Subject: Palletizing arm for our rental fleet

We rent packing-line equipment to food and parcel firms. Customers ask for a four-axis palletizing robot arm that stacks cartons at the end of a line for a season and then moves on. We would take 300 a year.

It must carry 15 kg, gripper included, out to 1,610 mm from its turning axis, with the carton always level. At 1.2 m out, the gripper's mounting face must work from 100 to 1,000 mm above the floor. The arm has to swing 150° to each side at 150°/s, and turn the carton half a turn either way at 300°/s. Placing within ±0.5 mm, time after time, is enough.

Our floor plates have four M16 anchors on a 312 mm square. Our grippers fit ISO 9409-1-31.5-4-M5 and need an 8 mm air hose and a signal cable near the wrist. The control cabinet is a separate order. It runs on 220 V and stands beside the arm.

The units get rough treatment. They stand in carton dust (IP54, please), lie unpowered for weeks, and must then start without being referenced again. Our fitters move them with a workshop crane, so 200 kg at most, on one hook. Sooner or later somebody will run the arm into the end of its swing or its forward lean at full speed. That should cost us a cheap part changed on site.

We aim at 12,000 dollars for the arm without its cabinet. We expect a machine builder with ordinary turning, milling, grinding, gear-cutting, welding and sheet-metal work, and with foundries, forges, plastics and rubber moulders, platers and drive suppliers within call.

## Design

**1. What the arm has to hold**

The payload at 3 g is 15 × 9.81 × 3 = 441 N. The worst pose is stretched forward, and the worst events are runs into the end stops. Every kilogram at the wrist costs the shoulder 9.81 × 1.29 = 12.7 N·m, so mass matters most at the far end.

**2. One swinging arm, levelled by rods**

A gantry that covers 1.6 m to both sides spans over 3.2 m, which is no load for one hook and four anchors. A jointed arm with a powered levelling axis needs a fifth motor, reducer and servo drive. I use two parallelograms in series instead. They hold the carton level even with the power off, and four motors suffice.

The shoulder stands 205 mm forward and 465 mm up. The lower arm is 655 mm, the forearm 645 mm and the wrist offset 115 mm, which with the 205 mm add up to 1,620 mm. The stops keep the links from lying quite straight, which takes 8 mm; a forearm of 635 mm would reach only 1,602 mm.

**3. The elbow motor rides on the forearm**

Driving the elbow from below would need a push rod, a lever and their bearings. The motor weighs 3.8 kg, so carrying it at the elbow costs 3.8 × 9.81 × 0.655 = 24 N·m, or 3% of the shoulder's rating. I carry it.

**4. Four drives, two of them alike**

Planetary gearboxes with 3 arcminutes of play would give 1.4 mm at full reach. The main joints therefore get cycloidal reducers, whose own bearings also carry the links. The flange gets a strain-wave unit.

- **Waist:** 2 kW motor, 120:1, 730 N·m rated and 1,960 peak. For an estimated inertia of 82 kg·m², reaching 150°/s in 0.2 s takes 82 × 2.62 / 0.2 = 1,070 N·m.
- **Shoulder:** the same motor, reducer, adapter and pinion, which serves the price. Payload and wrist (23 kg) need 291 N·m; with the links I estimate 600 N·m against 730.
- **Elbow:** 1 kW motor, 106.7:1, 245 N·m rated and 612 peak. Payload and wrist need 23 × 9.81 × 0.645 = 146 N·m, and about 173 with the forearm.
- **Flange:** 400 W motor, 50:1, 39 N·m rated. A 15 kg carton of 400 × 300 mm has 0.31 kg·m² and needs 16 N·m to reach 300°/s in 0.1 s.

The waist's bearings see a tilting moment of about 750 N·m at rest, to be confirmed with the reducer's supplier. At the elbow, nine M8 screws at 25 kN hold 9 × 25 × 0.12 × 33 = 890 N·m by friction, above the 612 peak. Steel plates spread their heads' load on the aluminium.

**5. Keeping the levelling rods away from dead centre**

The upper rod's pins stand 115 mm ahead of their axes and 105 mm above, so that linkage folds flat with the forearm 42° up. I limit the forearm to 25° up and 95° down. At 25° the rod still has a lever of 47 mm, and the payload loads it with 441 × 115 / 47 = 1.1 kN.

A horn on the bell crank stops the forearm at 28° up and 96.5° down. If the elbow's peak drives into it with the shoulder 40° back, the rear rod has a lever of 105 mm and takes 612 / 0.105 = 5.8 kN. Its 20.6 mm bar buckles at about 43 kN.

**6. Stops that are spent in a crash**

Rubber that takes a full-speed run needs more travel than there is. The waist and the shoulder get turned slugs of soft aluminium, which flows at 115 MPa.

- **Waist, Ø15 × 26:** yields at 20 kN, while the drive's peak gives only 1,960 / 0.213 = 9.2 kN. It absorbs about 354 J in 12.7 mm; the arm brings ½ × 82 × 2.62² = 281 J.
- **Shoulder, Ø19 × 14:** absorbs about 187 J in 4.7 mm, against an estimated 175 to 200 J.

The elbow and the forearm's slope have bought polyurethane buffers.

**7. Ten lines past the waist, six beyond**

Four motor cables, four encoder cables, the air hose and the gripper's signals have to pass the waist, and six of these ten go on past the shoulder and the elbow. A hollow waist reducer would let them through the middle, but needs an offset motor with another gear stage, and would no longer match the shoulder's. I keep the solid unit and roll the harness in a loop round it. That sets the wide drum, with a cable chamber about 85 mm across, and the swing has to end, here at 165° each way.

At the shoulder and elbow, a sheet-metal stay grips the harness on the joint's axis. The free loop then only twists, by an estimated 140° per metre at most, with cables rated for 180.

**8. Iron up to the elbow, aluminium beyond**

The base, turntable, lower arm, bell crank and rod bracket are ductile iron: it is stiff, and the shoulder's stop lugs take up to 49 kN. The forearm and wrist housing are A356-T6, to spare the shoulder.

At 300 a year, sand casting gives cored, hollow links for the price of patterns. Die-casting tools would not pay, and weldments would need many plates and as much machining.

**Making**

- **Castings:** mostly 1° of draft or more and walls of 6 to 12 mm; only seats, faces, flanks, holes, pry notches and zero marks are machined.
- **Turned pieces:** rods, pins, shafts, spacers, caps, adapters and slugs, from bar.
- **Pinions:** hobbed, case-hardened and ground.
- **Covers, clamps and stays:** one 3 mm steel sheet, laser-cut, bent where needed, powder coated.
- **Liners and gaskets:** laser-cut acetal and die-cut rubber.
- **Bought:** motors with brakes and absolute encoders, reducers, bearings, rod ends, seals, connectors, grommets.

**Assembly and service**

1. Fit the base with its slugs, liners, lower cable clamp with the harness in it, and waist reducer.
2. Lead the harness through the turntable's hood, clamp it underneath and lower the turntable on; fit the adapter, motor and rod bracket, then ream the bracket's foot and the turntable together and drive in the two dowels.
3. Screw the crank shaft and both reducers to the lower arm on the bench, then hang it on the upright and fit its motor.
4. Add the forearm, elbow motor and stay, then the wrist, bell crank and rods.
5. Level the flange by turning the rods, which have right-hand and left-hand threads, and lock them.
6. Screw on the shoulder's stay, lead the harness along the arm, close the covers, fill with grease and zero the encoders at the marks and the shoulder's pin holes.

A stay comes off with two screws before its motor is changed. Two lithium cells keep the encoders' turn counts, and one can be changed while the other holds them.

**Check against the brief**

- **15 kg:** to be tested; the calculated drive torques suffice, but the reducers' bearings and the link masses are still to be confirmed.
- **Reach of 1,610 mm:** met with the present shoulder slug; with the shoulder at 82° and the elbow at 78° the arm gets to 1,612 mm. The forearm and the upper rod must still grow by what a longer shoulder slug takes off the lean.
- **100 to 1,000 mm high at 1.2 m:** met; the top is 1,218 mm, and at 100 mm the shoulder leans 62° and the forearm slopes 62° down, within their 82° and 95°.
- **Swing of 150° each way:** met, 165°. **150°/s:** not shown yet; it takes 25 × 120 = 3,000 rpm, above the 2,480 at which 7.7 N·m make 2 kW. The motor's supplier must confirm that speed and the torque left at it.
- **Half a turn at 300°/s:** met; 360° each way, at 2,500 rpm.
- **Level carton:** met by the linkage, set at assembly. **±0.5 mm:** to be tested.
- **Anchors, air, signals, 220 V:** met, with four 18 mm holes on the 312 mm square, an 8 mm hose union and an M12 socket on the forearm, and 220 V motors. **Gripper face:** met, with four M5 threads on a 31.5 mm circle; grippers centre in its 20 mm bore or on the standard's 40 mm outer rim, which stands 6 mm below the rest of the tool flange.
- **IP54:** gaskets, lip seals and a dust seal at the waist; to be tested.
- **Start without referencing:** met by the battery-backed encoders; they draw 0.2 mA, so one AA lithium cell of about 2.4 Ah lasts 12,000 h, or 71 weeks.
- **200 kg on one hook:** 181 kg by calculation, with the arm folded. That is less than a tenth under the limit, so a finished arm must be weighed before release. The upright has an M12 thread for an eye bolt rated for 340 kg, which the fitter brings.
- **Cheap part after a crash:** missed on paper, and to be tested. The waist's slug can take 26% more than the arm's estimated energy, which leaves out the motor's rotor and a drive that still pushes. That push alone adds 9.2 × 12.7 = 117 J, and 281 + 117 = 398 J is more than the slug's 354. At the shoulder the slug has no margin, because the rear rod touches at 85°, and the rod is inspected after such a run. There the push and the arm's weight, (1,960 + 600) / 0.107 = 24 kN, take 24 × 4.7 = 113 J of the slug's 187 and leave 74 for the arm's 175 to 200. Both slugs must get longer, worked out with rotor, push and, at the shoulder, the weight of the falling arm, and checked for buckling; the waist has 15° of swing to spare for it. A shoulder slug of the same thickness would need about 38 mm even before the rotor counts, and would end the lean at about 78°.
- **12,000 dollars:** not costed; castings, machining and bought drives must be priced first. The shared waist and shoulder drive, the solid reducer, the four motors, the sand castings and the single sheet thickness serve it.

Two more weak spots remain. After a hard run into the slope stop, the rod bracket's foot could slip in its screw holes, so two 8 mm dowels pin it. With 5.8 kN in the rear rod each takes at most 19 kN, or 380 MPa of shear, which hardened pins bear. A run at speed can push harder, so the flange is still checked for level. The cable loops reach about 355 mm from the arm's middle plane on the far side, where a careless move can catch them and tear a live motor cable. A steel hoop on the lower arm must shield each loop; the upper one must still be checked against the folded forearm, which passes close to the cables.

**Short slugs, bare cables**

The model below still has both. The longer slugs, with the forearm that follows from them, and the hoops hold up its release.

design.py (build123d, millimetres) builds the pieces and their assembly, and ends with product, the parts list, where each made piece names the folder of its shop programs. Its other words: bodies: what moves as one, the first standing still; joins: how the copies of a body hold; joints: a tree, each at 0 in the pose drawn; stops: copies that meet at the end of a range; loops: pins that close a linkage; couples: gears, screws, belts and cables; cables: drawn only; order: each copy with the way it comes from, and how far; show: about six seconds of the product at work; stands: false if it is held, hung or bolted down; mounted: what a wall, door or bench holds; yearly: how many are made in a year; spec: the ratings, loads, sizes and flows of such a product; drives: what moves each axis; tools: tool points with their payload; unit: two parts of one bought reducer or screw. Part 1 of 5:

FILE: design.py
"""Four-axis palletizing arm for 15 kg. The links' own frames have x forward, y up and z toward the rod side."""
from collections import namedtuple
from functools import cache
from math import acos, asin, atan2, cos, degrees, hypot, pi, radians, sin, tan
from types import SimpleNamespace as Sizes

from build123d import *


# Axes
SHOULDER_X, SHOULDER_Z = 205, 465
LOWER_ARM, FOREARM, WRIST_OFFSET = 655, 645, 115  # the stops keep them 8 short of their straight length
ELBOW_Z, WRIST_X = SHOULDER_Z + LOWER_ARM, SHOULDER_X + FOREARM
REAR_PIN, UPPER_PIN = (-210, 87), (115, 105)  # the rod pins, from the axes that they belong to
ROD_PLANE = 137

# Foundry and machine shop
DRAFT = 1  # on walls that a pattern forms
LEAD_IN = 0.5
PITCH = {3: 0.5, 4: 0.7, 5: 0.8, 6: 1, 8: 1.25, 10: 1.5, 12: 1.75, 16: 2}
CORE = {3: 2.5, 4: 3.3, 5: 4.2, 6: 5, 8: 6.8, 10: 8.5, 12: 10.2, 16: 14}
CLEAR = {3: 3.4, 4: 4.5, 5: 5.5, 6: 6.6, 8: 9, 10: 11}
HEAD_BORE = {4: (7.5, 4.5), 5: (9.5, 5.5), 6: (11, 6.5), 8: (14, 9), 10: (17.5, 11)}  # for ISO 4762 heads
DRILL_POINT = 140
PILOT_PLAY = 0.02  # off the diameter of a spigot in an H7 bore
SEAL_WASHER = {4: (4.5, 7, 1), 5: (5.7, 9, 1), 6: (6.7, 10, 1)}  # bonded seals under screw heads
CORD, GROOVE_WIDTH, GROOVE_DEPTH = 2.5, 3.3, 1.9  # O-rings
SEAL_LEAD, SEAL_ANGLE = 0.8, 20  # the lead-in that an O-ring enters by, ISO 3601-2
SEAL_SLOPE = SEAL_LEAD / tan(radians(SEAL_ANGLE))
Plug = namedtuple("Plug", "d pitch length key")
PORT, OUTLET = Plug(8, 1, 8, 4), Plug(12, 1.5, 10, 6)  # taper plugs DIN 906
Sector = namedtuple("Sector", "radius width span corner")  # of a ring; its span lies between the centres of its corners
ZERO_TICK, NOTCH = (1.587, 0.8, 14), (1.5, 4)  # zero marks: width, depth and length on a face; depth and height in a rim

# Servo motors: IEC-style square flanges, z from the flange's face to the rear
MOTOR_130 = Sizes(side=130, body=126, corner=166, flange=12, length=158, end_cap=10, cap=100, cap_length=49, pilot=110, pilot_length=5,
                  circle=145, screw=8, scallop=38, shaft=22, shaft_length=55, key=(6, 6, 36), end_screw=6, core=66, brake=(96, 34),
                  power=(113, 94, 30), signal=(81, 182, 32), fins=19)  # plugs: reach, place, size
MOTOR_80 = Sizes(side=80, body=80, corner=104, flange=8, length=150, end_cap=0, cap=62, cap_length=22, pilot=70, pilot_length=3,
                 circle=90, screw=6, scallop=25, shaft=19, shaft_length=35, key=(6, 6, 20), end_screw=5, core=40, brake=(60, 30),
                 power=(60, 84, 22), signal=(60, 161, 20), fins=0)
MOTOR_60 = Sizes(side=60, body=60, corner=80, flange=10, length=135, end_cap=0, cap=46, cap_length=16, pilot=50, pilot_length=3,
                 circle=70, screw=5, scallop=20, shaft=14, shaft_length=30, key=(5, 5, 18), end_screw=0, core=28, brake=(44, 28),
                 power=(46, 70, 18), signal=(46, 144, 18), fins=0)
PLUG_FLANGE = (17, 3, 3)  # of the large motors' plugs: distance from the plug's end, thickness, margin

# Cycloidal joints: z from the carrier's face toward the motor, depths the other way
RING_PINS, CRANKS, CASE_SCREWS, CARRIER_FAN, CARRIER_RECESS, CRANK_CAP = 40, 3, 16, 28, 7, 4
DOWEL_PROUD = 4  # the pilot centres a link before its dowel is reached
# Each dowel is a diamond pin, pressed into the link or the tool flange with its lands across the radius; its head slips into the reducer and only clocks it
DOWEL_PRESS, DOWEL_PLAY, DOWEL_LAND, DOWEL_FLANK = 0.02, 0.03, 1, 30  # off the hole; off the head; width of a land; angle of the flats
LARGE = Sizes(motor=MOTOR_130, carrier=140, neck=126, race=148, pilot=160, outer=189, nose=12, flange_top=21, flange_foot=43, back=58,
              plate=26, disc=8, pin_circle=140, pin=6, throw=1.3, eye=32, journal=22, centre=28, module=1, teeth=21, wheel_teeth=63, face=10,
              case_circle=175, case_screw=(8, 35), carrier_circle=104, carrier_screw=(10, 30), dowel=(6, 16), dowel_radius=59.5, face_ring=78,
              wall=26, bore=70, adapter=12, motor_screw=40, hub=38, stem=17.5, seal=52, room=37)
SMALL = Sizes(motor=MOTOR_80, carrier=94, neck=86, race=103, pilot=113, outer=133, nose=10, flange_top=20, flange_foot=38, back=48,
              plate=21, disc=6, pin_circle=96, pin=4, throw=0.9, eye=20, journal=14, centre=20, module=0.8, teeth=18, wheel_teeth=48, face=8,
              case_circle=123, case_screw=(5, 30), carrier_circle=66, carrier_screw=(8, 25), dowel=(4, 16), dowel_radius=38, face_ring=50,
              wall=22, bore=48, adapter=10, motor_screw=30, hub=30, stem=12, seal=40, room=42)
for joint in (LARGE, SMALL):
    joint.crank_radius = joint.module * (joint.teeth + joint.wheel_teeth) / 2
    joint.ratio = RING_PINS * joint.wheel_teeth / joint.teeth
    joint.motor_face = joint.wall + joint.adapter
    joint.gears = joint.back + 3
    joint.pinion_end = joint.gears + joint.face
    joint.shaft_end = joint.motor_face - joint.motor.shaft_length
    joint.hub_top = joint.motor_face - joint.motor.pilot_length - 1
    joint.hub_end = joint.shaft_end - 4
SEAL_WIDTH, LIP_GRIP, ADAPTER_SPIGOT, ADAPTER_PLAY, PINION_SCREW, BACKLASH, PORT_HEIGHT = 7, 1.2, 12, 0.08, 70, 0.08, 7
LOAD_PLATE, LOAD_HOLE = Sector(SMALL.carrier_circle / 2, 13.8, 66, 6.9), 8.4  # steel under each three screw heads in the aluminium forearm
LOAD_POCKET, LOAD_DEPTH = LOAD_PLATE._replace(width=14.2, corner=7.1), 12

# End stops: a buffer on one milled flank meets another milled flank. Angles are the links' own, counter-clockwise from x
SHOULDER_STOPS, ELBOW_STOPS, SLOPE_STOPS = (-82.5, 41), (-76, 80), (-96.5, 28)  # the slope is the forearm's, against the bell crank
Buffer = namedtuple("Buffer", "d height stud")
BARE, BUFFER, BUFFER_THREAD = Buffer(0, 0, 0), Buffer(20, 6, 6), 5
# Crush buffers of soft aluminium, which flows at 115 MPa, hold the drive's peak unharmed; a run at full speed upsets them, and they are renewed
WAIST_CRUSH = Buffer(15, 26, 8)  # 355 J in 12.7 mm or 3.4 degrees, at 20 to 40 kN
SHOULDER_CRUSH = Buffer(19, 14, 8)  # 190 J in 4.7 mm or 2.5 degrees, at 33 to 49 kN
STOP_Z, STOP_REACH, FLANK_STOCK = 75, 13, 3  # the buffers' plane, and how far each lug reaches past it
SHOULDER_STOP_Z, SHOULDER_REACH = 72, 10
Flank = namedtuple("Flank", "angle way radius buffer")  # where it meets its mate; way 1 looks counter-clockwise
Lug = namedtuple("Lug", "first last inner outer level reach", defaults=(STOP_Z, STOP_REACH))  # each end is a flank or a plain angle; outer: the radii at its ends and its middle


def mate(flank, turn, buffer=BUFFER):
    return Flank(flank.angle + turn, -flank.way, flank.radius, buffer if flank.buffer == BARE else BARE)


FRONT_BLOCK = Lug(18, Flank(40, 1, 107, BARE), 97, (102, 108, 117), SHOULDER_STOP_Z, SHOULDER_REACH)
REAR_BLOCK = Lug(Flank(112, -1, 134, BARE), 125, 123, (145, 145, 143), SHOULDER_STOP_Z, SHOULDER_REACH)
FORWARD_LUG = Lug(mate(FRONT_BLOCK.last, -SHOULDER_STOPS[0], SHOULDER_CRUSH), 146, 94, (119, 113, 103), SHOULDER_STOP_Z, SHOULDER_REACH)
BACKWARD_LUG = Lug(53, mate(REAR_BLOCK.first, -SHOULDER_STOPS[1], SHOULDER_CRUSH), 123, (137, 144, 145), SHOULDER_STOP_Z, SHOULDER_REACH)
LUG_ROOTS, LUG_ROOT_FACE = (Lug(62, 131, 93, (117, 117, 117)), Lug(56, 80, 92, (139, 142, 142))), 85  # a raised bed ties both lugs to the arm's hub
TAIL_LUG = Lug(Flank(146, -1, 89, BUFFER), Flank(168, 1, 80, BARE), 68, (101, 96, 91))

# Base
DRUM_R, DRUM_FOOT, DRUM_TOP, DRUM_WALL, BASE_PARTING = 192, 6, 218, 10, 18
FOOT_SQUARE, FOOT_HOLE, FOOT_HEIGHT, FOOT_END, FOOT_R, FOOT_ROOT = 312, 18, 23, 216, 39, (170, 53)  # for M16 anchors
FOOT_RIB, FOOT_RIB_TOP, FOOT_RIB_END, FOOT_BLENDS = 9, 76, 226, (5, 4, 2)  # blends: outside a rib, at its root, and along the drum
FEET = {45: (1, -1), 135: (-1,), 225: (1,), 315: (1, -1)}  # angle, and the sides that have a rib: the box takes the place of two
BOX_BACK, BOX_HALF, BOX_FOOT, BOX_TOP, BOX_WALL, BOX_FRAME = -263, 134, 12, 170, 9, 20
POST_X, POST_HALF, POST_BED = (-224, -201), 23, (45, 16)  # the waist's hard stop, as high as the drum; half width and thickness of the roof under it
STOP_RADIUS, POST_ANGLE, POST_LEVEL = 213, 11, (210.5, 10)  # a notch in each side of its top seats a crush buffer
POST = Lug(Flank(180 - POST_ANGLE, -1, STOP_RADIUS, WAIST_CRUSH), Flank(180 + POST_ANGLE, 1, STOP_RADIUS, WAIST_CRUSH), -POST_X[1], [-POST_X[0]] * 3, *POST_LEVEL)
SIDE_BOSS_X, SIDE_BOSS_Z, BOSS_D, SIDE_BOSS_FACE, DRAIN_Z, DRAIN_FACE = 75, 102, 33, 193, 50, 197
MARK_PAD = (191, 30, 190, 214)  # face, width, foot, top
PEDESTAL_R, PEDESTAL_TOP, PEDESTAL_WALL = 97, 171, 11
DUST_SEAL = (179, 184, 212)  # inner radius, outer radius and floor of its rebate
FLOOR_PLUGS = (140, (0, 90, 210, 280))  # radius and angles of the holes that bolt it down for milling and are then plugged
OUTLET_ANGLE, OUTLET_RIB = 112, 22  # the waist's old grease leaves under the reducer, through a rib
LOOP_SHELF, LOOP_SHELF_TOP, LOOP_SHELF_WALL = (98, 204), 162, 8  # between these angles it carries the harness's upper run
EARTH_Z, EARTH_SPOT = 128, (14, 1.5)  # the base's earth screw, in a bare spot face on the pedestal

# Turntable
DISC_R, DISC_FOOT, DISC_TOP, SEAL_FACE, SEAL_TRACK = 201, 222, 238, 220, (173, 192)
WAIST_FACE = PEDESTAL_TOP + LARGE.flange_foot
TABLE_HUB_R, TABLE_WALL = 82, 11
LUG_END, LUG_HALF, LUG_TOP = 227, 22, 244
WAIST_STOP, DOG_FOOT, DOG_ROOT = 165.8, 203, 2.286  # a dog is cast under the lug, and its flanks are milled with a round root
DOG = Lug(mate(POST.last, WAIST_STOP - 360), mate(POST.first, -WAIST_STOP), 198, [LUG_END - 2] * 3, POST.level, 9)  # meets the buffers on the base's post
WAIST_CLOCK, INLET_SLOPE, INLET_ENTRY, INLET_LENGTH, INLET_BOSS = 60, 17, 5, 80, (7.5, 34)  # the waist's grease inlet, between the carrier's screws
WELL_DRAIN = (82, 24, 16)  # x, width and height of a window in the far gusset, level with the well's floor
HOOD_R, HOOD_TOP, HOOD_END, HOOD_WALL, ROOT_BLEND = 189, 287, 45, 9, 4
HOOD_NEAR, HOOD_PAD = ((-158, -104), (-84, -82)), (42, 38, 3)  # the near wall's ends; place along it, width and height of its pad
HUMP, HUMP_RISE, HUMP_FALL = 7, (0, 26), (-118, -55)  # height; y of its ramp up, x of its ramp down
WELL_BACK, WELL_HALF, WELL_CORNER = -98, 69, 45
GUSSET = ((-78, 285), (30, 349), (109, 478))
GUSSET_TOP = 448  # under the arm's stop lug
UPRIGHT_BACK, UPRIGHT_TOP, UPRIGHT_R, UPRIGHT_KNEE, UPRIGHT_HALF, UPRIGHT_HUB_R = 109, 549, 92, (190, 274), 55, 84
SHELF_Z, HUB_RIB = 380, 70  # the shelf under the shoulder's motor, and the rib that ties the hub to it
UPRIGHT_BLOCKS = ((207, 125, 22, 30, 100), (270, 127, 20, 34, 88))  # angle, radius, depth, width, face
PAD_WIDTH, PAD_FACE, PAD_FOOT, PAD_TOP, PAD_LEDGE = 80, 100, 264, 330, 83
BLOCK_BED, FRONT_BED, TOWER = (36, 59), ((62, 92), (22, 78), (74, 24)), ((-84, 30), (-60, 30), (-10, 78))  # under the shoulder's stop blocks: both z, and corners
HUB_FACED = 85  # how far the hub's facing cuts into those beds
ZERO_PIN = (6, 134, 119.5)  # diameter, radius and angle of the holes that line up at the shoulder's zero
LIFT_BLOCK, LIFT_EYE, TABLE_EARTH_Y = (34, -27, 31, 44), (12, 23, -3), 23  # depth, both y and height; thread, depth and y for an eye bolt DIN 580
EYE_SPOT = (32, 1)  # its seat; the eye swings 27 and has 33 to the rear block's tower
DISC_PAD = (-5, -150, 24, 52, 4)  # x, y, width, length, height

# Lower arm
ARM_SHOULDER_R, ARM_ELBOW_R, ARM_REAR_R, ARM_FRONT_R = 96, 78, 1790, 2700
ARM_SEAT, ARM_FAR, ARM_PARTING, ARM_NEAR, ARM_WALL, ARM_EDGE = 92, 95, 135, 172, 7, 8
SHOULDER_RIM, SHOULDER_FLOOR, RAMP, SHOULDER_STEP = 165, 137, (16, 122), (128, 139)
ELBOW_RIM, ELBOW_FLOOR, ELBOW_STEP, RIM = 155, 143, 546, 8
ARM_MIDDLE, OVAL, OVALS, PIP = 4, (52, 22, 3), (171, 515), (84, 105)
STUB_BOSS_R, STUB_FLOOR, STUB_FACE = 34, 122, 144  # the crank shaft's boss reaches into the grease room and is faced on both sides
CLAMP_FLAT = 94.7  # half width over two flats for the vises
ARM_WINDOWS = ((ARM_MIDDLE, 235), (-10, 400))  # the upper one lies clear of the folded forearm
SEAT_R = (96, 70)  # how far the seats of the reducers' cases are milled
ARM_BOSS_R, ARM_EARTH_Y, ARM_EARTH_FACE = 9, 165, 86  # for the zero pin and the earth screw

# Forearm
ROOT_R, ROOT_NEAR, ROOT_FAR, ROOT_WALL, ROOT_BOSS_R = 87, 58, -43, 10, 55
BEAM = ((40, 66), (370, 38), (FOREARM, 30))  # half depths
BEAM_HALF, BEAM_WALL, BEAM_EDGE, TIP_R, TIP_HALF = (43, 33), 6, 10, 33, 37
TOP_BOSSES, TOP_BOSS_D = ((158, 65), (368, 47), (567, 41)), 20
MARK_BLOCK, MARK_FACE, MARK_ROOT = Lug(Flank(-9, -1, 97, BARE), Flank(9, 1, 97, BARE), 85, (109, 109, 109)), 90, 30
ELBOW_LUG = Lug(mate(TAIL_LUG.last, ELBOW_STOPS[1] - 360), mate(MARK_BLOCK.first, ELBOW_STOPS[0]), 68, (96, 105, 109))  # on the lower arm
ROOT_LUG, GREASE_LUG = (97, 118, 11), (120, 100, 16)  # angle, reach, width
ROOT_FLAT = 86  # under the root, for the vises
ROOT_WINDOW, TIP_WINDOW = (165, -45), (510, -38)  # x and face

# Wrist
WRIST_R, WRIST_WALL, WRIST_FOOT, WRIST_FLOOR = 67, 7, -36, -22
FORK_R, FORK_INNER, FORK_NEAR, FORK_FAR = 28, 40, 75, -70
LEVER_RISE, LEVER_CROWN = ((0, 28), (52, 64), (93, 116)), ((115, 130), (158, 107), (186, 52))
LEVER_BOSS = (23, 86, 15)  # radius, face, radius of the stub
LEVER_WINDOW = (((71, 35), 14), ((83, 46), 14), ((84, 34), 14))
LEVER_PAD = ((-14, 0), (62, 13))  # height, and what the near wall gains inside under the lever
CROWN_TRIM = ((-60, 128), (0, 76), (60, 128))  # blunts the crown's inner edge
FRONT_WINDOW = (34, 70, 46)  # height, width, depth
FAR_SCOOP = ((4, 30), (100, 43), (188, 86))
LEAD_PAD = Sizes(centre=(72, 5), angle=45, length=52, width=18, screws=36)  # on the far wall, for the clamps of the motor's leads
GEAR_SPIGOT, GEAR_FLANGE, GEAR_BODY, TOOL_FLANGE = 84, (123, -47), (104, -75), (90, -98)  # diameter, underside
WAVE = Sizes(pilot=85, top=-48, foot=-88.5, face=-89.5, cup=63.5, ring=76, centre=24, bore=11, hub_top=-46, hub_foot=-62,
             circle=94, output_circle=62, dowel=(4, 10), key=(4, 4, 12))  # strain-wave unit of size 25
GEAR_CIRCLE, GEAR_ROOF, WRIST_MOTOR_FACE, PEDESTAL_SIDE, PEDESTAL_BORE = 113, -45, 44, 62, 30
DRIVE_BEARING, DRIVE_SEAL, GEAR_THROAT, DRIVE_HUB, DRIVE_SHANK, MOUNT_SPIGOT = (17, 35, 10), 30, 24, 26, 22, 4  # bearing 6003
DRIVE_JOURNAL, DRIVE_SEAT = 17.005, 35.01  # k5, ground, and H7: only the ring that turns is tight
TOOL_RIM, TOOL_PILOT, TOOL_CIRCLE, TOOL_SCREW, TOOL_PIN = (40, 6), (20, 6), 31.5, 5, 5  # ISO 9409-1-31.5-4-M5

# Bell crank
CRANK_PARTING, WEB_HALF, RIB_HALF = 194, 6, 16
HUB_R, HUB_RING_R, PIN_BOSS_R, PIN_BOSS_FRONT = 32, 45, 17, 219
HUB_BACK, HUB_FRONT = 156, 226  # long enough to hold its bearings apart
TOP_RIB = (((-208, 101), (-64, 117), (115, 121)), ((-208, 89), (-64, 104), (115, 108)))
REAR_RIB = (((-206, 87), (-114, 60), (-24, -4)), ((-206, 78), (-114, 52), (-24, -13)))
FRONT_RIB = (((108, 102), (64, 67), (21, 5)), ((113, 95), (69, 61), (28, 1)))
REAR_EDGE, FRONT_EDGE = ((-208, 73), (-114, 46), (-21, -23)), ((28, -13), (66, 46), (118, 91))
REAR_WINDOW = ((-143, 87), (-85, 59), (-35, 25), (-14, 30), (-21, 67), (-39, 96), (-90, 93))
FRONT_WINDOW_WEB = ((-19, 97), (-5, 69), (1, 30), (24, 34), (47, 66), (84, 99), (30, 99))
HORN = Lug(mate(MARK_BLOCK.last, SLOPE_STOPS[1]), mate(TAIL_LUG.first, SLOPE_STOPS[0]), 84, (107, 107, 107))  # behind the front leg, it stops the forearm's slope
HORN_ROOT, HORN_STOCK = ((82, 36), (126, 38.5), (126, 50.2), (82, 54.2)), 1  # radius and angle of each corner
HORN_RIB, HORN_RIB_TOP = ((31, -5), (60, 30), (90, 37.5), (90, 52), (31, 53)), ((34, 170), (70, 159))  # ties it to the hub

# Pivots: two taper roller bearings back to back, a lip seal on the collar and a self-locking nut GUK
# A cone is as wide as its bearing, so the spacer between the cones is as long as the shoulder between the cups; it is ground to give the preload
WRIST_PIVOT = Sizes(number=32004, journal=20, outer=42, width=15, cup=12, rib=30, seat=41.94, collar=28, spacer=25, nut=(32, 9.6), pitch=1, relief=(18.4, 2))
CRANK_PIVOT = Sizes(number=32006, journal=30, outer=55, width=17, cup=13, rib=43, seat=54.96, collar=38, spacer=36, nut=(44, 10.7), pitch=1.5, relief=(27.7, 3.15))
CONE_CORNER, CUP_SHOULDER = 1, 3  # the radius that a cone's bore clears, and the height of the shoulder behind a cup
PRY_NOTCH = (6.35, 1.5, 3)  # width, depth and reach under a cap's rim
CRANK_SHOULDER, TIP_SHOULDER, NUT_FLOOR, CAP, CAP_SPIGOT, CAP_PRESS = (181, 196), 14, 62, 3, 5, 0.09
STUB_SPIGOT, STUB_FLANGE, STUB_CIRCLE, STUB_SCREW = (20, 18), (66, 11), (52, 6), (6, 16)  # the crank shaft is screwed on from outside
SHAFT_HEAD, SHAFT_FLATS = 8, 22

# Rods, rod ends and pins
ROD_D = 20.637
ROD_THREAD, ROD_STUB, ROD_RELIEF, ROD_ENGAGED, ROD_FLATS = 16, 40, (13, 4), 22, (17, 19)
EYE_D, EYE_WIDTH, BALL_D, BALL_WIDTH, EYE_SHANK, EYE_LENGTH, EYE_COLLAR = 40, 15, 28.6, 21, 22, 64, (27, 8)  # SI 16 T/K
ROD_NUT = 8  # the thin nuts that lock the rods' length
PIN_D, PIN_HEAD, PIN_PILOT, PIN_THREAD, PIN_SOCKET, SPACER = 16, (20, 5), 8, (10, 15), (8, 6), (29, 4.5)
CRANK_PIN_HEAD = EYE_D
PIN_FACE = BALL_WIDTH / 2 + SPACER[1]

# Rod bracket
BLADE, BLADE_TOP, BLADE_FOOT, BRACKET_BOSS = (154, 170), 20, (38, -219), (19.5, 187)
FOOT_PLATE, BRACKET_HOLES, SHELF = (20, -286), (20, -267), 12  # thickness and lower edge; half spacing and height
BRACKET_DOWEL, DOWEL_HOLES = (8, 32, 5), (28, -250)  # diameter, length and pulling thread; half spacing and height of the holes, reamed through foot and pad together
HAUNCH = 16  # rises from the shelf behind the blade and thickens the neck, which the rear rod twists

# Covers and harness
SHEET, GASKET, GASKET_SET = 3.04, 2, 1.7
Cover = namedtuple("Cover", "length width window screws columns layers")
ARM_COVER, HOOD_COVER, TIP_COVER = Cover(110, 72, (78, 44), (94, 56), 3, 2), Cover(96, 66, (70, 40), (82, 52), 5, 2), Cover(140, 40, (108, 28), (126, 24), 2, 1)
COLUMN, LAYER, LOOP_R, GROMMET_LIP = 12, 13, 132, 2
HOOD_SEAT, CLAMP_X, CLAMP_SCREWS = HOOD_TOP + 2, 125, (48, 74)
TIP_GROMMET, TIP_PORTS = 37, (-38, -3)  # motor cables; air and gripper signals
RUN_R, CLAMP_ANGLE, LOOP_ANGLE = 135, 230, 325  # the waist's loop: its middle radius, both its clamps, and its bend, which rolls half as far as the waist turns
LOOP_CLAMP = Sizes(width=71, foot=26, height=51, window=30, corner=6, radius=3, k=0.38, screws=(44, 16))
LINER, LINER_THICK, LINER_ANGLES, LINER_SCREWS = Sector(139, 70, 83, 5), 3, (281, 10, 151), (168, 20)  # two on the floor, one on the shelf
Clamp = namedtuple("Clamp", "bore reach width strip hole", defaults=(1, 5.3))  # cushioned, DIN 3016
WIRE_CLAMP = Clamp(4, 10, 10)  # under a screw at each end of the earth wire's loop
POWER_CLAMP, SIGNAL_CLAMP = Clamp(8, 11, 12), Clamp(6, 11, 12)  # grip the wrist motor's leads before their plugs
SPARE_ANGLE, SPARE_BEND, BOX_MOUTH = 135, 36, (-165, 76)  # a spare loop under the shelf lets the connector plate stand 200 off; x and y where the leads leave the box
LEAD_STAY = Cover(None, None, None, (14, 34), 1, 1)  # grips the elbow motor's leads, one to a grommet
MOTOR_WAYS, SHOULDER_WAYS = ARM_COVER._replace(columns=1), ARM_COVER._replace(columns=4)  # the shoulder motor's leads; the arm's harness with its earth wire
# Each stay is bent round its motor's end and grips the harness on the joint's axis, so the free loop to the lower arm keeps its shape and only twists
Stay = namedtuple("Stay", "start edges reach drop side ways")  # the strap's start and edges; the flange's outer face; the axis, under and beside the strap
STAY_CORNER, STAY_RIM, STAY_KNEES, ELBOW_REACH = 7, 9, (15, 50), 200  # the knees lie under the strap, where the shoulder's flange turns toward the axis
SHOULDER_ANGLE = Stay(-92, (-34, 22), 132, UPRIGHT_TOP - SHOULDER_Z, CLAMP_X - SHOULDER_X, SHOULDER_WAYS)
ELBOW_ANGLE = Stay(6, (-24, 24), ELBOW_REACH, ROOT_FLAT - ELBOW_REACH * sin(radians(DRAFT)), 0, ARM_COVER)
PLATE_Z, PLATE_SIZE = (BOX_FOOT + BOX_TOP) / 2, (2 * BOX_HALF - 6, BOX_TOP - BOX_FOOT)
SOCKET = Sizes(places=(-88, -36), flange=(43, 113), cutout=(35, 86), screws=(32, 103), height=28, depth=18, gasket=(1, 0.85))  # size 16 B, each lever on the side away from the other
BOARD = Sizes(place=63, size=(84, 100), holes=(76, 92), thickness=1.6, standoff=10)
Bulkhead = namedtuple("Bulkhead", "d bore ring hexagon nut")  # threads of 1 mm pitch
AIR_INLET, AIR_UNION, GRIPPER_SOCKET = (3, 46), Bulkhead(16, 8, 17, 24, 19), Bulkhead(12, 6, 13, 20, 15)

ALONG_X, ALONG_Y, ALONG_Z = Vector(1, 0, 0), Vector(0, 1, 0), Vector(0, 0, 1)
Holes = namedtuple("Holes", "points along d depth tap tap_depth head ream through pitch sink", defaults=(0, 0, None, False, False, 0, 0))


def polar(radius, angle):
    return radius * cos(radians(angle)), radius * sin(radians(angle))


def bolt_circle(diameter, count, start=0):
    return [polar(diameter / 2, start + 360 * k / count) for k in range(count)]


def grid(length, width):
    return [(x * length / 2, y * width / 2) for x, y in ((1, 1), (-1, 1), (-1, -1), (1, -1))]


def spots(plane, points, z=0):
    return [plane.from_local_coords((x, y, z)) for x, y in points]


def tapped(points, along, thread, depth, through=0, fine=0):
    """Tapped holes, blind with three pitches of core hole to spare, or through a wall of that thickness."""
    pitch = fine or PITCH[thread]
    return Holes(points, along, thread - fine if fine else CORE[thread], through or depth + 3 * pitch, thread, depth, through=bool(through), pitch=pitch)


def clearance(points, along, screw, wall, sunk=False):
    return Holes(points, along, CLEAR[screw], wall, head=HEAD_BORE[screw] if sunk else None, through=True)


def reamed(points, along, d, depth):
    return Holes(points, along, d, depth, ream=True, sink=d + 2 * LEAD_IN)


def turn(profile, plane=Plane.XY, mode=Mode.ADD):
    """Revolves corners (radius, height) about the plane's z axis."""
    with BuildSketch(Plane(plane.origin, plane.x_dir, -plane.y_dir)) as section:
        Polygon(*profile, align=None)
    revolve(section.sketch, Axis(plane.origin, plane.z_dir), mode=mode)


def barrel(radius, start, end, plane=Plane.XY, mode=Mode.ADD, bore=0):
    turn([(bore, start), (radius, start), (radius, end), (bore, end)], plane, mode)


def seat(diameter, mouth, floor, plane=Plane.XY, sealed=False):
    """A bore with a lead-in at its mouth, a long one if an O-ring goes in."""
    way, radius, (wide, long) = 1 if floor > mouth else -1, diameter / 2, (SEAL_LEAD, SEAL_SLOPE) if sealed else (LEAD_IN, LEAD_IN)
    turn([(0, mouth), (radius + wide, mouth), (radius, mouth + way * long), (radius, floor), (0, floor)], plane, Mode.SUBTRACT)


def drill(*patterns):
    for holes in patterns:
        radius = holes.d / 2
        wide, deep = holes.head or (holes.tap, holes.tap_depth)
        profile = [(0, 0), *([(wide / 2, 0), (wide / 2, deep)] if wide else [])]
        if holes.sink:
            profile += [(holes.sink / 2, 0), (radius, holes.sink / 2 - radius), (radius, holes.depth)]
        elif deep < holes.depth:
            profile += [(radius, deep), (radius, holes.depth)]
        profile.append((0, holes.depth + (0 if holes.through else radius / tan(radians(DRILL_POINT / 2)))))
        with BuildPart(mode=Mode.PRIVATE) as cutter:
            turn(profile)
        add([Plane(point, z_dir=holes.along).location * cutter.part for point in holes.points], mode=Mode.SUBTRACT)


def prism(sketch, start, end, plane=Plane.XY, mode=Mode.ADD):
    extrude(plane.offset(start) * sketch, end - start, dir=plane.z_dir, mode=mode)


def drafted(sketch, height, edge=0, draft=DRAFT):
    """Stands on z = 0 and narrows away from it, up or down; its far edges are rounded."""
    with BuildPart() as body:
        face = sketch.face()
        extrude(face if face.normal_at().Z > 0 else -face, abs(height), taper=draft)
        rises = body.part.center().Z > 0
        if edge:
            fillet(body.edges().group_by(Axis.Z)[-1 if rises else 0], edge)
    return body.part if rises == (height > 0) else body.part.mirror(Plane.XY)


def parted(sketch, low, parting, high, edge=0, draft=DRAFT):
    """A body with draft both ways from its parting line."""
    with BuildPart() as body:
        with Locations((0, 0, parting)):
            add([drafted(sketch, end - parting, edge, draft) for end in (low, high)])
    return body.part


def disc(radius, centre=(0, 0)):
    with BuildSketch() as sketch:
        with Locations(centre):
            Circle(radius)
    return sketch.sketch


def slab(length, width, corner=0, centre=(0, 0), angle=0):
    with BuildSketch() as sketch:
        with Locations(centre):
            RectangleRounded(length, width, corner, rotation=angle) if corner else Rectangle(length, width, rotation=angle)
    return sketch.sketch


def oval(length, width, centre):
    with BuildSketch() as sketch:
        with Locations(centre):
            SlotOverall(length, width)
    return sketch.sketch


def outline(*runs, corner=0):
    """A face from points and three-point arcs, joined by straight lines."""
    runs = [run if isinstance(run[0], tuple) else (run,) for run in runs]
    with BuildSketch() as sketch:
        with BuildLine():
            for run, following in zip(runs, runs[1:] + runs[:1]):
                if len(run) == 3:
                    ThreePointArc(*run)
                if run[-1] != following[0]:
                    Line(run[-1], following[0])
        make_face()
        if corner:
            fillet(sketch.vertices(), corner)
    return sketch.sketch


def sector_arcs(sector, grow=0):
    """Its three-point arcs, counter-clockwise round it; it lies about the x axis."""
    half, end = sector.width / 2 - sector.corner, sector.span / 2
    inner, outer = sector.radius - half, sector.radius + half
    edge = lambda radius, angle, way: tuple(round(a + b, 6) for a, b in zip(polar(radius, angle), polar(sector.corner + grow, angle + way)))
    corner = lambda radius, angle, way: tuple(edge(radius, angle, way + turned) for turned in (0, 45, 90))
    return [tuple(edge(outer, angle, 0) for angle in (-end, 0, end)), corner(outer, end, 0), corner(inner, end, 90),
            tuple(edge(inner, angle, 180) for angle in (end, 0, -end)), corner(inner, -end, 180), corner(outer, -end, 270)]


def tangent_point(point, centre, radius, side):
    """Where a line from the point touches the circle."""
    dx, dy = point[0] - centre[0], point[1] - centre[1]
    x, y = polar(radius, degrees(atan2(dy, dx) + side * acos(radius / hypot(dx, dy))))
    return centre[0] + x, centre[1] + y


def blend(builder, radius):
    """Fillets the seam that the last feature made."""
    fillet(new_edges(builder.obj_before, *builder.to_combine, combined=builder.part), radius)


def joint_frame(origin, axis, x_dir, clock=0):
    plane = Plane(origin, x_dir, axis)
    return Plane(origin, plane.x_dir.rotate(Axis((0, 0, 0), axis), clock), axis)


def carrier_spots(joint):
    return [polar(joint.carrier_circle / 2, 60 + 120 * k + CARRIER_FAN * n) for k in range(CRANKS) for n in (-1, 0, 1)]


def case_spots(joint):
    return bolt_circle(joint.case_circle, CASE_SCREWS, 180 / CASE_SCREWS)


def motor_spots(motor):
    return bolt_circle(motor.circle, 4, 45)


def dowel_spot(joint):
    return polar(joint.dowel_radius, 120)


def carrier_holes(joint, frame, motor_frame, pocket=0):
    """In the link that carries the motor: carrier screws, sunk or on a pocket's floor, motor screws, dowel."""
    motor, wall = joint.motor, joint.wall - pocket
    return (clearance(spots(frame, carrier_spots(joint), wall), -frame.z_dir, joint.carrier_screw[0], wall, sunk=not pocket),
            tapped(spots(motor_frame, motor_spots(motor), joint.wall), -frame.z_dir, motor.screw, joint.motor_screw - motor.flange - joint.adapter + 3),
            reamed(spots(frame, [dowel_spot(joint)]), frame.z_dir, joint.dowel[0] - DOWEL_PRESS, joint.dowel[1] - DOWEL_PROUD))


def case_holes(joint, frame):
    thread, length = joint.case_screw
    return tapped(spots(frame, case_spots(joint), -joint.flange_foot), -frame.z_dir, thread, length - joint.flange_foot + joint.flange_top + 3)


def grease_port(point, along, depth, plug=PORT):
    return tapped([Vector(point)], Vector(along), plug.d, plug.length + 6, through=depth, fine=plug.pitch)


def earth_holes(face):
    """A bare spot face and its thread; the face's z points away from the metal."""
    mouth = [face.offset(EARTH_SPOT[1]).origin]
    return Holes(mouth, -face.z_dir, *EARTH_SPOT, head=EARTH_SPOT, through=True), tapped(mouth, -face.z_dir, 5, 10)


def pin_holes(points, along):
    """The thread under a rod pin's pilot."""
    return tapped(points, along, PIN_THREAD[0], PIN_PILOT + PIN_THREAD[1] + 3)


def cover_holes(cover, frame, wall):
    return tapped(spots(frame, grid(*cover.screws)), -frame.z_dir, 4, wall, through=wall)


def carrier_seat(joint, frame):
    seat(joint.carrier, -CARRIER_RECESS, 0, frame)
    seat(joint.bore, joint.wall, -1, frame, sealed=True)


def case_seat(joint, frame):
    seat(joint.pilot, -joint.flange_foot, -joint.back - 1, frame, sealed=True)


def grease_room(joint, frame):
    """The cast hollow round the spur gears."""
    radius, floor = joint.pilot / 2 - 2.5, -joint.flange_foot - joint.room
    turn([(0, -joint.flange_foot + 5), (radius, -joint.flange_foot + 5), (radius - 1, floor + 3), (radius - 4, floor), (0, floor)], frame, Mode.SUBTRACT)


def lug_arcs(lug, stock=FLANK_STOCK):
    """Its outer and its inner edge as cast."""
    def end(side, radius):
        return side.angle + side.way * degrees(asin((stock - side.buffer.height) / radius)) if isinstance(side, Flank) else side

    def arc(radii):
        first, last = end(lug.first, radii[0]), end(lug.last, radii[2])
        return tuple(polar(radius, first + (last - first) * k / 2) for k, radius in enumerate(radii))
    return arc(lug.outer), arc([lug.inner] * 3)[::-1]


def lug_body(lug, root, tip):
    return Pos(0, 0, root) * drafted(outline(*lug_arcs(lug)), tip - root)


Stop = namedtuple("Stop", "face rise span reach buffer")


def stops(lug, rise, frame=Plane.XY):
    """Each milled flank of a lug that rises along z (1) or against it: its face, x outward from the buffer's place, and its ends along that x."""
    found = []
    for flank, outer in ((lug.first, lug.outer[0]), (lug.last, lug.outer[2])):
        if isinstance(flank, Flank):
            out = Vector(polar(flank.way, flank.angle + 90))
            face = Plane(Vector(*polar(flank.radius, flank.angle), lug.level) - out * flank.buffer.height, polar(1, flank.angle), out)
            found.append(Stop(Plane(frame.location * face.location), -flank.way * rise, (lug.inner - flank.radius - 2, outer - flank.radius + 6), lug.reach, flank.buffer))
    return found


def mill_flanks(flanks, root=0):
    for stop in flanks:
        with BuildPart(mode=Mode.PRIVATE) as cutter:
            prism(slab(stop.span[1] - stop.span[0], 3 * stop.reach, centre=(sum(stop.span) / 2, stop.rise * (stop.reach / 2 - 1))), 0, 4 * FLANK_STOCK)
            if root:
                fillet(cutter.edges().filter_by(Axis.X).group_by(Axis.Z)[0], root)
        add(stop.face.location * cutter.part, mode=Mode.SUBTRACT)


def buffer_holes(flanks):
    return [tapped([stop.face.origin], -stop.face.z_dir, BUFFER_THREAD, stop.buffer.stud + 2) for stop in flanks if stop.buffer != BARE]


def zero_mark(floor):
    """A groove or notch from the origin of its floor along x."""
    width, _, length = ZERO_TICK
    prism(oval(length, width, (length / 2, 0)), 0, 10, floor, Mode.SUBTRACT)


def pry_notches(radius, face):
    width, depth, reach = PRY_NOTCH
    for way in (1, -1):
        prism(oval(4 * reach, width, (way * (radius + reach), 0)), face - depth, face + 1, mode=Mode.SUBTRACT)


# Where the links and the joints stand
def link(x, z):
    return Plane((x, 0, z), ALONG_X, -ALONG_Y)


AT_SHOULDER, AT_ELBOW, AT_WRIST = link(SHOULDER_X, SHOULDER_Z), link(SHOULDER_X, ELBOW_Z), link(WRIST_X, ELBOW_Z)
AT_BRACKET = link(SHOULDER_X + REAR_PIN[0], SHOULDER_Z + REAR_PIN[1])
AT_FLANGE = Plane((WRIST_X + WRIST_OFFSET, 0, ELBOW_Z))
WAIST_MOTOR = Plane((0, 0, WAIST_FACE))
WAIST = joint_frame(WAIST_MOTOR.origin, ALONG_Z, ALONG_X, WAIST_CLOCK)
SHOULDER = Plane((SHOULDER_X, LARGE.flange_foot - ARM_SEAT, SHOULDER_Z), ALONG_Z, ALONG_Y)
SHOULDER_MOTOR = Plane(SHOULDER.origin, -ALONG_Z, ALONG_Y)
ELBOW_MOTOR = Plane((SHOULDER_X, SMALL.flange_foot - ARM_SEAT, ELBOW_Z), ALONG_Z, ALONG_Y)
ELBOW = joint_frame(ELBOW_MOTOR.origin, ALONG_Y, ALONG_Z, 90 - GREASE_LUG[0])


def within(parent, frame):
    """The frame in the parent's own coordinates."""
    return Plane(parent.location.inverse() * frame.location)


# Base: ductile iron, parted just above the box's lower edge
def drum_radius(z):
    return DRUM_R - (z - BASE_PARTING) * tan(radians(DRAFT))


BOX_FACE = Plane((BOX_BACK, 0, PLATE_Z), -ALONG_Y, -ALONG_X)
PLATE_SCREWS = [(x * (PLATE_SIZE[0] - BOX_FRAME) / 6, y * (PLATE_SIZE[1] - BOX_FRAME) / 2) for x in (-3, -1, 1, 3) for y in (-1, 0, 1) if y or abs(x) == 3]
BOX_OPENING = (PLATE_SIZE[0] - 2 * BOX_FRAME, PLATE_SIZE[1] - 2 * BOX_FRAME)
BASE_EARTH = Plane((EARTH_SPOT[1] - PEDESTAL_R, 0, EARTH_Z), -ALONG_Y, -ALONG_X)
FLOOR, OUTLET_Z = DRUM_FOOT + DRUM_WALL, PEDESTAL_TOP - LARGE.room + 8
BASE_STOPS = stops(POST, 1)
BASE_MARK = Plane((sum(POST_X) / 2, 0, DRUM_TOP - ZERO_TICK[1]))
LOOP_CLAMPS = [Plane((*polar(RUN_R, CLAMP_ANGLE), z), polar(1, CLAMP_ANGLE), way * ALONG_Z) for z, way in ((FLOOR + LINER_THICK, 1), (DISC_FOOT, -1))]
CLAMP_SPOTS = [(way * LOOP_CLAMP.screws[0] / 2, -LOOP_CLAMP.screws[1]) for way in (-1, 1)]
LINERS = [Plane((0, 0, z), polar(1, angle), ALONG_Z) for angle, z in zip(LINER_ANGLES, (FLOOR, FLOOR, LOOP_SHELF_TOP))]
LINER_SPOTS = [polar(LINER_SCREWS[0], way * LINER_SCREWS[1]) for way in (-1, 1)]

BASE_HOLES = Sizes(
    feet=Holes(spots(Plane.XY, grid(FOOT_SQUARE, FOOT_SQUARE), 0), ALONG_Z, FOOT_HOLE, FOOT_HEIGHT, through=True),
    floor=tapped(spots(Plane.XY, [polar(FLOOR_PLUGS[0], angle) for angle in FLOOR_PLUGS[1]], DRUM_FOOT), ALONG_Z, PORT.d, DRUM_WALL, through=DRUM_WALL, fine=PORT.pitch),
    case=case_holes(LARGE, WAIST),
    plate=tapped(spots(BOX_FACE, PLATE_SCREWS), ALONG_X, 5, 11),
    spot=earth_holes(BASE_EARTH)[0],
    earth=earth_holes(BASE_EARTH)[1],
    drain=grease_port((DRAIN_FACE, 0, DRAIN_Z), -ALONG_X, DRAIN_FACE - DRUM_R + DRUM_WALL + 3),  # lets leaked grease out of the cable chamber
    outlet=grease_port((*polar(drum_radius(OUTLET_Z) + 0.2, OUTLET_ANGLE), OUTLET_Z), polar(-1, OUTLET_ANGLE), drum_radius(OUTLET_Z) - LARGE.pilot / 2 + 6, OUTLET),
    clamp=tapped(spots(LOOP_CLAMPS[0], CLAMP_SPOTS, -DRUM_WALL - LINER_THICK), ALONG_Z, 5, DRUM_WALL + LINER_THICK, through=DRUM_WALL + LINER_THICK),
    floor_liners=tapped([point for liner in LINERS[:2] for point in spots(liner, LINER_SPOTS, -DRUM_WALL)], ALONG_Z, 4, DRUM_WALL, through=DRUM_WALL),
    shelf_liner=tapped(spots(LINERS[2], LINER_SPOTS), -ALONG_Z, 4, LOOP_SHELF_WALL, through=LOOP_SHELF_WALL))


def foot(stock, sides):
    """Along x; on these sides its flank rises to the drum as a rib."""
    touch, tip, clear = tangent_point(FOOT_ROOT, (FOOT_END, 0), FOOT_R, -1), FOOT_END + FOOT_R, FOOT_RIB_TOP + 1
    inside = [Vector(FOOT_ROOT) + (Vector(touch) - Vector(FOOT_ROOT)) * k for k in (-0.5, 1.5)]
    left, right = ([(p.X, way * (p.Y - FOOT_RIB * (1 if way in sides else -2))) for p in inside] for way in (1, -1))
    with BuildPart() as body:
        add(parted(outline(FOOT_ROOT, (touch, (tip, 0), (touch[0], -touch[1])), (FOOT_ROOT[0], -FOOT_ROOT[1]), (FOOT_ROOT[0] - 5, 0)), -stock, BASE_PARTING, FOOT_RIB_TOP))
        prism(outline((FOOT_RIB_END, FOOT_HEIGHT), (tip + 1, FOOT_HEIGHT), (tip + 1, clear), (FOOT_ROOT[0], clear)), -60, 60, Plane.XZ, Mode.SUBTRACT)
        add(Pos(0, 0, clear) * drafted(outline(*left, *right[::-1]), FOOT_HEIGHT - clear, FOOT_BLENDS[1]), mode=Mode.SUBTRACT)
    return body.part


def base_outside(stock=0):
    with BuildPart() as body:
        add(parted(disc(DRUM_R), DRUM_FOOT, BASE_PARTING, DRUM_TOP + stock))
        fillet(body.edges().group_by(Axis.Z)[0], 4)
        with BuildPart(mode=Mode.PRIVATE) as box:
            add(parted(slab(200, 2 * BOX_HALF, centre=(BOX_BACK + 80, 0)), BOX_FOOT, BASE_PARTING, BOX_TOP))
            prism(slab(300, 400), BOX_BACK - stock - 40, BOX_BACK - stock, Plane((0, 0, PLATE_Z), ALONG_Z, ALONG_X), Mode.SUBTRACT)
            fillet(box.edges().group_by(Axis.Z)[-1].filter_by(Axis.X), 6)
        add(box.part)
        fillet([e for e in new_edges(body.obj_before, box.part, combined=body.part) if e.center().Z > BASE_PARTING], 5)
        add(Pos(0, 0, BOX_TOP - 1) * drafted(slab(POST_X[1] - POST_X[0] + 1, 2 * POST_HALF, 3, (sum(POST_X) / 2, 0)), DRUM_TOP + stock - BOX_TOP + 1))
        blend(body, 3)
        for angle, sides in FEET.items():
            add(foot(stock, sides).rotate(Axis.Z, angle))
            seam = new_edges(body.obj_before, *body.to_combine, combined=body.part)
            flanks = seam.filter_by(lambda e: abs(e.center().rotate(Axis.Z, -angle).Y) > FOOT_ROOT[1] - FOOT_RIB and e.bounding_box().size.Z > 7)
            fillet(flanks, FOOT_BLENDS[0])
            fillet(seam.filter_by_position(Axis.Z, FOOT_HEIGHT - 0.01, FOOT_HEIGHT + 0.01), FOOT_BLENDS[2])
        bosses = [Plane((x * SIDE_BOSS_X, y * (SIDE_BOSS_FACE - 30), SIDE_BOSS_Z), z_dir=(0, y, 0)) for x in (-1, 1) for y in (-1, 1)]
        for place in [*bosses, Plane((DRAIN_FACE - 30, 0, DRAIN_Z), z_dir=ALONG_X)]:
            add(place.location * drafted(disc(BOSS_D / 2 + 1), 30, 2, 2))
            blend(body, 3)
        face, width, low, high = MARK_PAD
        prism(slab(width, high - low, 3, (0, (low + high) / 2)), face - 8, face, Plane.YZ)
    return body.part


def base_room(stock=0, beyond=1):
    """What the main core leaves: the cable chamber round the pedestal, and the inside of the box."""
    top, (first, last), under = DRUM_TOP + stock + beyond, LOOP_SHELF, LOOP_SHELF_TOP - LOOP_SHELF_WALL
    with BuildPart() as room:
        turn([(PEDESTAL_R, FLOOR), (DRUM_R - DRUM_WALL, FLOOR), (drum_radius(DRUM_TOP) - DRUM_WALL - 1, DUST_SEAL[2] - 10), (DUST_SEAL[0] - 3, DUST_SEAL[2] - 6),
              (DUST_SEAL[0] - 3, top), (0, top), (0, PEDESTAL_TOP + stock), (PEDESTAL_R, PEDESTAL_TOP + stock)])
        fillet(room.edges().group_by(Axis.Z)[0], 6)
        with BuildPart(mode=Mode.PRIVATE) as box:
            prism(slab(2 * (BOX_HALF - BOX_WALL - 2), BOX_TOP - BOX_FOOT - 2 * BOX_WALL, 6), -130, -18, BOX_FACE)
            barrel(DRUM_R, 0, DRUM_TOP, mode=Mode.SUBTRACT)
            prism(slab(-2 * BOX_BACK, 2 * POST_BED[0]), BOX_TOP - POST_BED[1], BOX_TOP, mode=Mode.SUBTRACT)
            prism(slab(*BOX_OPENING, 8), -140, stock + beyond, BOX_FACE)
        add(box.part)
        inner, outer = PEDESTAL_R - 2, DRUM_R - DRUM_WALL + 2
        prism(outline(*lug_arcs(Lug(first, last, inner, [outer] * 3))), under, LOOP_SHELF_TOP, mode=Mode.SUBTRACT)
        with BuildSketch(mode=Mode.PRIVATE) as rib:
            add([disc(OUTLET_RIB / 2), slab(OUTLET_RIB, under - OUTLET_Z + 1, centre=(0, (under - OUTLET_Z + 1) / 2))])
        prism(rib.sketch, inner, outer, Plane((0, 0, OUTLET_Z), polar(1, OUTLET_ANGLE + 90), polar(1, OUTLET_ANGLE)), Mode.SUBTRACT)
        prism(slab(outer - inner, LOOP_CLAMP.foot + 4, centre=((inner + outer) / 2 - RUN_R, -LOOP_CLAMP.foot / 2)), -LINER_THICK - 1, 0, LOOP_CLAMPS[0], Mode.SUBTRACT)
    return room.part


def base_pockets():
    """What the mould's halves leave: the hollow under the pedestal."""
    inner, roof = PEDESTAL_R - PEDESTAL_WALL, PEDESTAL_TOP - LARGE.room - DRUM_WALL
    with BuildPart() as pockets:
        with Locations((0, 0, DRUM_FOOT - 8)):
            add(drafted(disc(inner + 1), roof - DRUM_FOOT + 8, 8))
    return pockets.part


@cache
def make_base():
    with BuildPart() as base:
        add(base_outside())
        add([base_room(), base_pockets()], mode=Mode.SUBTRACT)
        grease_room(LARGE, WAIST)
        case_seat(LARGE, WAIST)
        seat(2 * DUST_SEAL[1], DRUM_TOP, DUST_SEAL[2])
        mill_flanks(BASE_STOPS)
        zero_mark(BASE_MARK)
        drill(*vars(BASE_HOLES).values(), *buffer_holes(BASE_STOPS))
    return base.part


# Turntable: ductile iron, parted under the disc; cores form the upright
BRACKET_X = SHOULDER_X + REAR_PIN[0]
LEDGE_SCREW = (PAD_FACE + PAD_LEDGE) / 2
HOOD_FACE = Plane((0, LOOP_R, HOOD_SEAT), ALONG_Y, ALONG_Z)
TABLE_STOPS = stops(FRONT_BLOCK, 1, AT_SHOULDER) + stops(REAR_BLOCK, 1, AT_SHOULDER)
DOG_STOPS = stops(DOG, -1)
BLOCK_TOP = SHOULDER_STOP_Z + SHOULDER_REACH
TABLE_MARK = Plane((NOTCH[0] - DISC_R, 0, DISC_FOOT + NOTCH[1]), -ALONG_X, -ALONG_Z)
LIFT_X = UPRIGHT_BACK + LIFT_BLOCK[0] / 2
TABLE_EARTH = Plane((LIFT_X, TABLE_EARTH_Y, UPRIGHT_TOP - EARTH_SPOT[1]))
INLET = Plane(WAIST.from_local_coords((LARGE.bore / 2, 0, INLET_ENTRY)), WAIST.y_dir, WAIST.x_dir.rotate(Axis((0, 0, 0), WAIST.y_dir), -INLET_SLOPE)).offset(INLET_LENGTH)
TABLE_HOLES = Sizes(
    waist=carrier_holes(LARGE, WAIST, WAIST_MOTOR),
    shoulder=carrier_holes(LARGE, SHOULDER, SHOULDER_MOTOR),
    pad=tapped(spots(AT_BRACKET, [(x * BRACKET_HOLES[0], BRACKET_HOLES[1]) for x in (-1, 1)], PAD_FACE), ALONG_Y, 6, 13),
    ledge=tapped([Vector(BRACKET_X + x * BRACKET_HOLES[0], -LEDGE_SCREW, PAD_TOP) for x in (-1, 1)], -ALONG_Z, 6, 16),
    dowels=Holes(spots(AT_BRACKET, [(x * DOWEL_HOLES[0], DOWEL_HOLES[1]) for x in (-1, 1)], PAD_FACE), ALONG_Y, BRACKET_DOWEL[0] - DOWEL_PRESS,
                 BRACKET_DOWEL[1] - FOOT_PLATE[0] + 2, ream=True),
    hood=tapped(spots(HOOD_FACE, grid(*HOOD_COVER.screws)), -ALONG_Z, 4, HOOD_WALL + 4),
    clamp=tapped([Vector(UPRIGHT_BACK + TABLE_WALL / 2, y, UPRIGHT_TOP) for y in CLAMP_SCREWS], -ALONG_Z, 5, 10),
    port=grease_port((SHOULDER_X, SHOULDER.origin.Y + PORT_HEIGHT, UPRIGHT_TOP), -ALONG_Z, UPRIGHT_TOP - SHOULDER_Z - LARGE.bore / 2 + 1),
    inlet=grease_port(INLET.origin, -INLET.z_dir, INLET_LENGTH + 2),
    loop=tapped(spots(LOOP_CLAMPS[1], CLAMP_SPOTS), ALONG_Z, 5, 10),
    zero=Holes(spots(AT_SHOULDER, [polar(*ZERO_PIN[1:])], BLOCK_TOP), ALONG_Y, ZERO_PIN[0], BLOCK_TOP - BLOCK_BED[0], ream=True, through=True),
    eye_spot=Holes([Vector(LIFT_X, LIFT_EYE[2], UPRIGHT_TOP)], -ALONG_Z, *EYE_SPOT, head=EYE_SPOT, through=True),
    eye=tapped([Vector(LIFT_X, LIFT_EYE[2], UPRIGHT_TOP)], -ALONG_Z, *LIFT_EYE[:2]),  # it hangs from here with the shoulder at -15 and the elbow at -75
    earth=earth_holes(TABLE_EARTH))


def well(grow=0):
    return slab(196 + 2 * grow, 2 * (WELL_HALF + grow), WELL_CORNER + grow, (WELL_BACK + 98, 0))


def hood_plan(inset=0):
    with BuildSketch() as plan:
        Circle(HOOD_R - inset)
        (x, y), (knee_x, knee_y) = HOOD_NEAR
        add(outline((HOOD_END - inset, HOOD_R), (-2 * HOOD_R, HOOD_R), (2 * x - knee_x, 2 * y - knee_y + inset), (knee_x, knee_y + inset),
                    (BRACKET_X, knee_y + inset), (BRACKET_X, 0), (HOOD_END - inset, 0)), mode=Mode.INTERSECT)
        fillet(plan.vertices().filter_by(lambda v: hypot(v.X, v.Y) > 150), 8)
    return plan.sketch


def hood_room(beyond=1):
    """The harness's way from under the disc to the hood's cover."""
    with BuildSketch() as plan:
        add(hood_plan(HOOD_WALL + 1))
        add([well(HOOD_WALL), slab(300, 100, centre=(50, -50)), slab(100, 150, centre=(50, 0))], mode=Mode.SUBTRACT)
        Circle(PEDESTAL_R, mode=Mode.SUBTRACT)
    with BuildPart() as room:
        prism(plan.sketch, DISC_FOOT - 6 - beyond, HOOD_TOP - HOOD_WALL)
        barrel(DISC_R, 0, DISC_TOP, mode=Mode.SUBTRACT, bore=SEAL_TRACK[0] - 1)
        prism(slab(*HOOD_COVER.window, 8), -20, 3 + beyond, HOOD_FACE)
    return room.part


def upright(stock):
    """The shoulder's housing, its gussets, two blocks that stand clear of the arm, and two behind the arm that stop it."""
    centre, low, gusset_out = (SHOULDER_X, SHOULDER_Z), DISC_TOP - 4, WELL_HALF + TABLE_WALL
    touch = tangent_point(UPRIGHT_KNEE, centre, UPRIGHT_R, 1)
    crown = (SHOULDER_X + (UPRIGHT_R ** 2 - (UPRIGHT_TOP - SHOULDER_Z) ** 2) ** 0.5, UPRIGHT_TOP)
    slope = (touch[0] - UPRIGHT_KNEE[0]) / (touch[1] - UPRIGHT_KNEE[1])
    side = outline((UPRIGHT_BACK, low), (UPRIGHT_KNEE[0] + slope * (low - UPRIGHT_KNEE[1]), low), (touch, (SHOULDER_X + UPRIGHT_R, SHOULDER_Z), crown), (UPRIGHT_BACK, UPRIGHT_TOP))
    gusset = outline((GUSSET[0][0], low), (UPRIGHT_BACK + 1, low), (UPRIGHT_BACK + 1, GUSSET[2][1]), GUSSET[::-1])
    inner_knee = (UPRIGHT_KNEE[0] - TABLE_WALL - 10, UPRIGHT_KNEE[1] - 10)
    under_shelf = outline((UPRIGHT_BACK + 1, low - 6), (inner_knee[0], low - 6), inner_knee,
                          (inner_knee[0] + slope * (SHELF_Z - TABLE_WALL - inner_knee[1]), SHELF_Z - TABLE_WALL), (UPRIGHT_BACK + 1, SHELF_Z - TABLE_WALL), corner=5)
    over_shelf = outline((UPRIGHT_BACK + 1, SHELF_Z), (320, SHELF_Z), (320, 560), (UPRIGHT_BACK + TABLE_WALL, 560), (UPRIGHT_BACK + TABLE_WALL, 470), (UPRIGHT_BACK + 1, 430), corner=5)
    back = outline((UPRIGHT_BACK - 10, low), (UPRIGHT_BACK + 1, low), (UPRIGHT_BACK + 1, 430), (UPRIGHT_BACK + TABLE_WALL, 470), (UPRIGHT_BACK + TABLE_WALL, UPRIGHT_TOP),
                   (UPRIGHT_BACK, UPRIGHT_TOP), (UPRIGHT_BACK, 476), (UPRIGHT_BACK - 10, 450))
    with BuildPart() as body:
        prism(side, -UPRIGHT_HALF, UPRIGHT_HALF, Plane.XZ)
        with BuildSketch(mode=Mode.PRIVATE) as toe:
            Circle(HOOD_R)
            add(slab(100, 2 * UPRIGHT_HALF, centre=(UPRIGHT_BACK + 50, 0)), mode=Mode.INTERSECT)
        prism(toe.sketch, low, UPRIGHT_KNEE[1] + 1)
        fillet([e for e in body.edges().group_by(Axis.Y)[0] if e.center().X > UPRIGHT_BACK + 1 and e.center().Z > low + 1], 4)
        for pocket in (under_shelf, over_shelf):
            prism(pocket, -gusset_out, UPRIGHT_HALF - TABLE_WALL - 1, Plane.XZ, Mode.SUBTRACT)
        barrel(UPRIGHT_HUB_R - 0.5, -CARRIER_RECESS - stock, LARGE.wall + stock, SHOULDER)
        prism(slab(HUB_RIB, 24, centre=(SHOULDER_X, SHELF_Z + 10)), -SHOULDER.origin.Y - LARGE.wall + 2, UPRIGHT_HALF - 4, Plane.XZ)
        prism(back, -gusset_out, UPRIGHT_HALF - 2, Plane.XZ)
        with BuildPart(mode=Mode.PRIVATE) as wall:
            prism(gusset, WELL_HALF, gusset_out, Plane.XZ)
            fillet(wall.edges().filter_by(GeomType.CIRCLE), 3)
        add([wall.part, wall.part.mirror(Plane.XZ)])
        prism(outline((UPRIGHT_BACK - 10, low), (UPRIGHT_BACK + 1, low), (UPRIGHT_BACK + 1, 474), (UPRIGHT_BACK - 10, 450)), UPRIGHT_HALF - 3, WELL_HALF + 1, Plane.XZ)
        prism(slab(30, 40, centre=(UPRIGHT_BACK, -UPRIGHT_HALF - 20)), GUSSET_TOP, UPRIGHT_TOP, mode=Mode.SUBTRACT)
        for angle, radius, depth, width, face in UPRIGHT_BLOCKS:
            root = WELL_HALF + 2 if face > PAD_FACE - 5 else UPRIGHT_HALF - 6
            plan = outline(*((radius + u, v * (radius + u) / radius) for u, v in grid(depth + 2, width + 2)), corner=5)
            add(AT_SHOULDER.offset(root).location * Rot(0, 0, angle) * drafted(plan, face - root, 3, 2))
        blend(body, 3)
        prism(outline(lug_arcs(FRONT_BLOCK)[0], *FRONT_BED), *BLOCK_BED, AT_SHOULDER)
        prism(outline(*TOWER, lug_arcs(REAR_BLOCK)[0]), *BLOCK_BED, AT_SHOULDER)
        for block in (FRONT_BLOCK, REAR_BLOCK):
            add(AT_SHOULDER.location * lug_body(block, BLOCK_BED[1], BLOCK_TOP))
        depth, near, far, height = LIFT_BLOCK
        with BuildSketch(mode=Mode.PRIVATE) as lift:
            add(slab(depth, height, centre=(LIFT_X, UPRIGHT_TOP - height / 2)))
            add(disc(UPRIGHT_HUB_R + 3, centre), mode=Mode.SUBTRACT)
        prism(lift.sketch, -far, -near, Plane.XZ)
    return body.part


def hood(stock):
    """The harness's way round the motor, with a hump in its roof and a pad on its near wall."""
    low, crest, (start, knee) = DISC_TOP - 4, HOOD_TOP + HUMP, (Vector(*point, HOOD_TOP) for point in HOOD_NEAR)
    wall, (place, width, height) = Plane(start, knee - start, (knee - start).cross(ALONG_Z)), HOOD_PAD
    with BuildPart() as body:
        add(Pos(0, 0, low) * drafted(hood_plan(), crest - low))
        prism(outline((-200, HOOD_TOP), (HUMP_RISE[0], HOOD_TOP), (HUMP_RISE[1], crest), (HUMP_RISE[1], crest + 1), (-200, crest + 1)), -200, 200, Plane.YZ, Mode.SUBTRACT)
        prism(outline((200, HOOD_TOP), (HUMP_FALL[1], HOOD_TOP), (HUMP_FALL[0], crest), (HUMP_FALL[0], crest + 1), (200, crest + 1)), -200, 200, Plane.XZ, Mode.SUBTRACT)
        add(Pos(knee.X, knee.Y + 2, low) * drafted(disc(6), HOOD_TOP - low - 1, 2))
        depth = HOOD_TOP - DISC_TOP - ROOT_BLEND - 1
        prism(outline((place - width / 2, 0), ((place - width / 2, width / 2 - depth), (place, -depth), (place + width / 2, width / 2 - depth)), (place + width / 2, 0)), -3, height - 1, wall)
        prism(well(), 0, UPRIGHT_TOP, mode=Mode.SUBTRACT)
        add(HOOD_FACE.offset(-4).location * drafted(slab(HOOD_COVER.length + 1, HOOD_COVER.width + 1, 8), 4 + stock, draft=3))
    return body.part
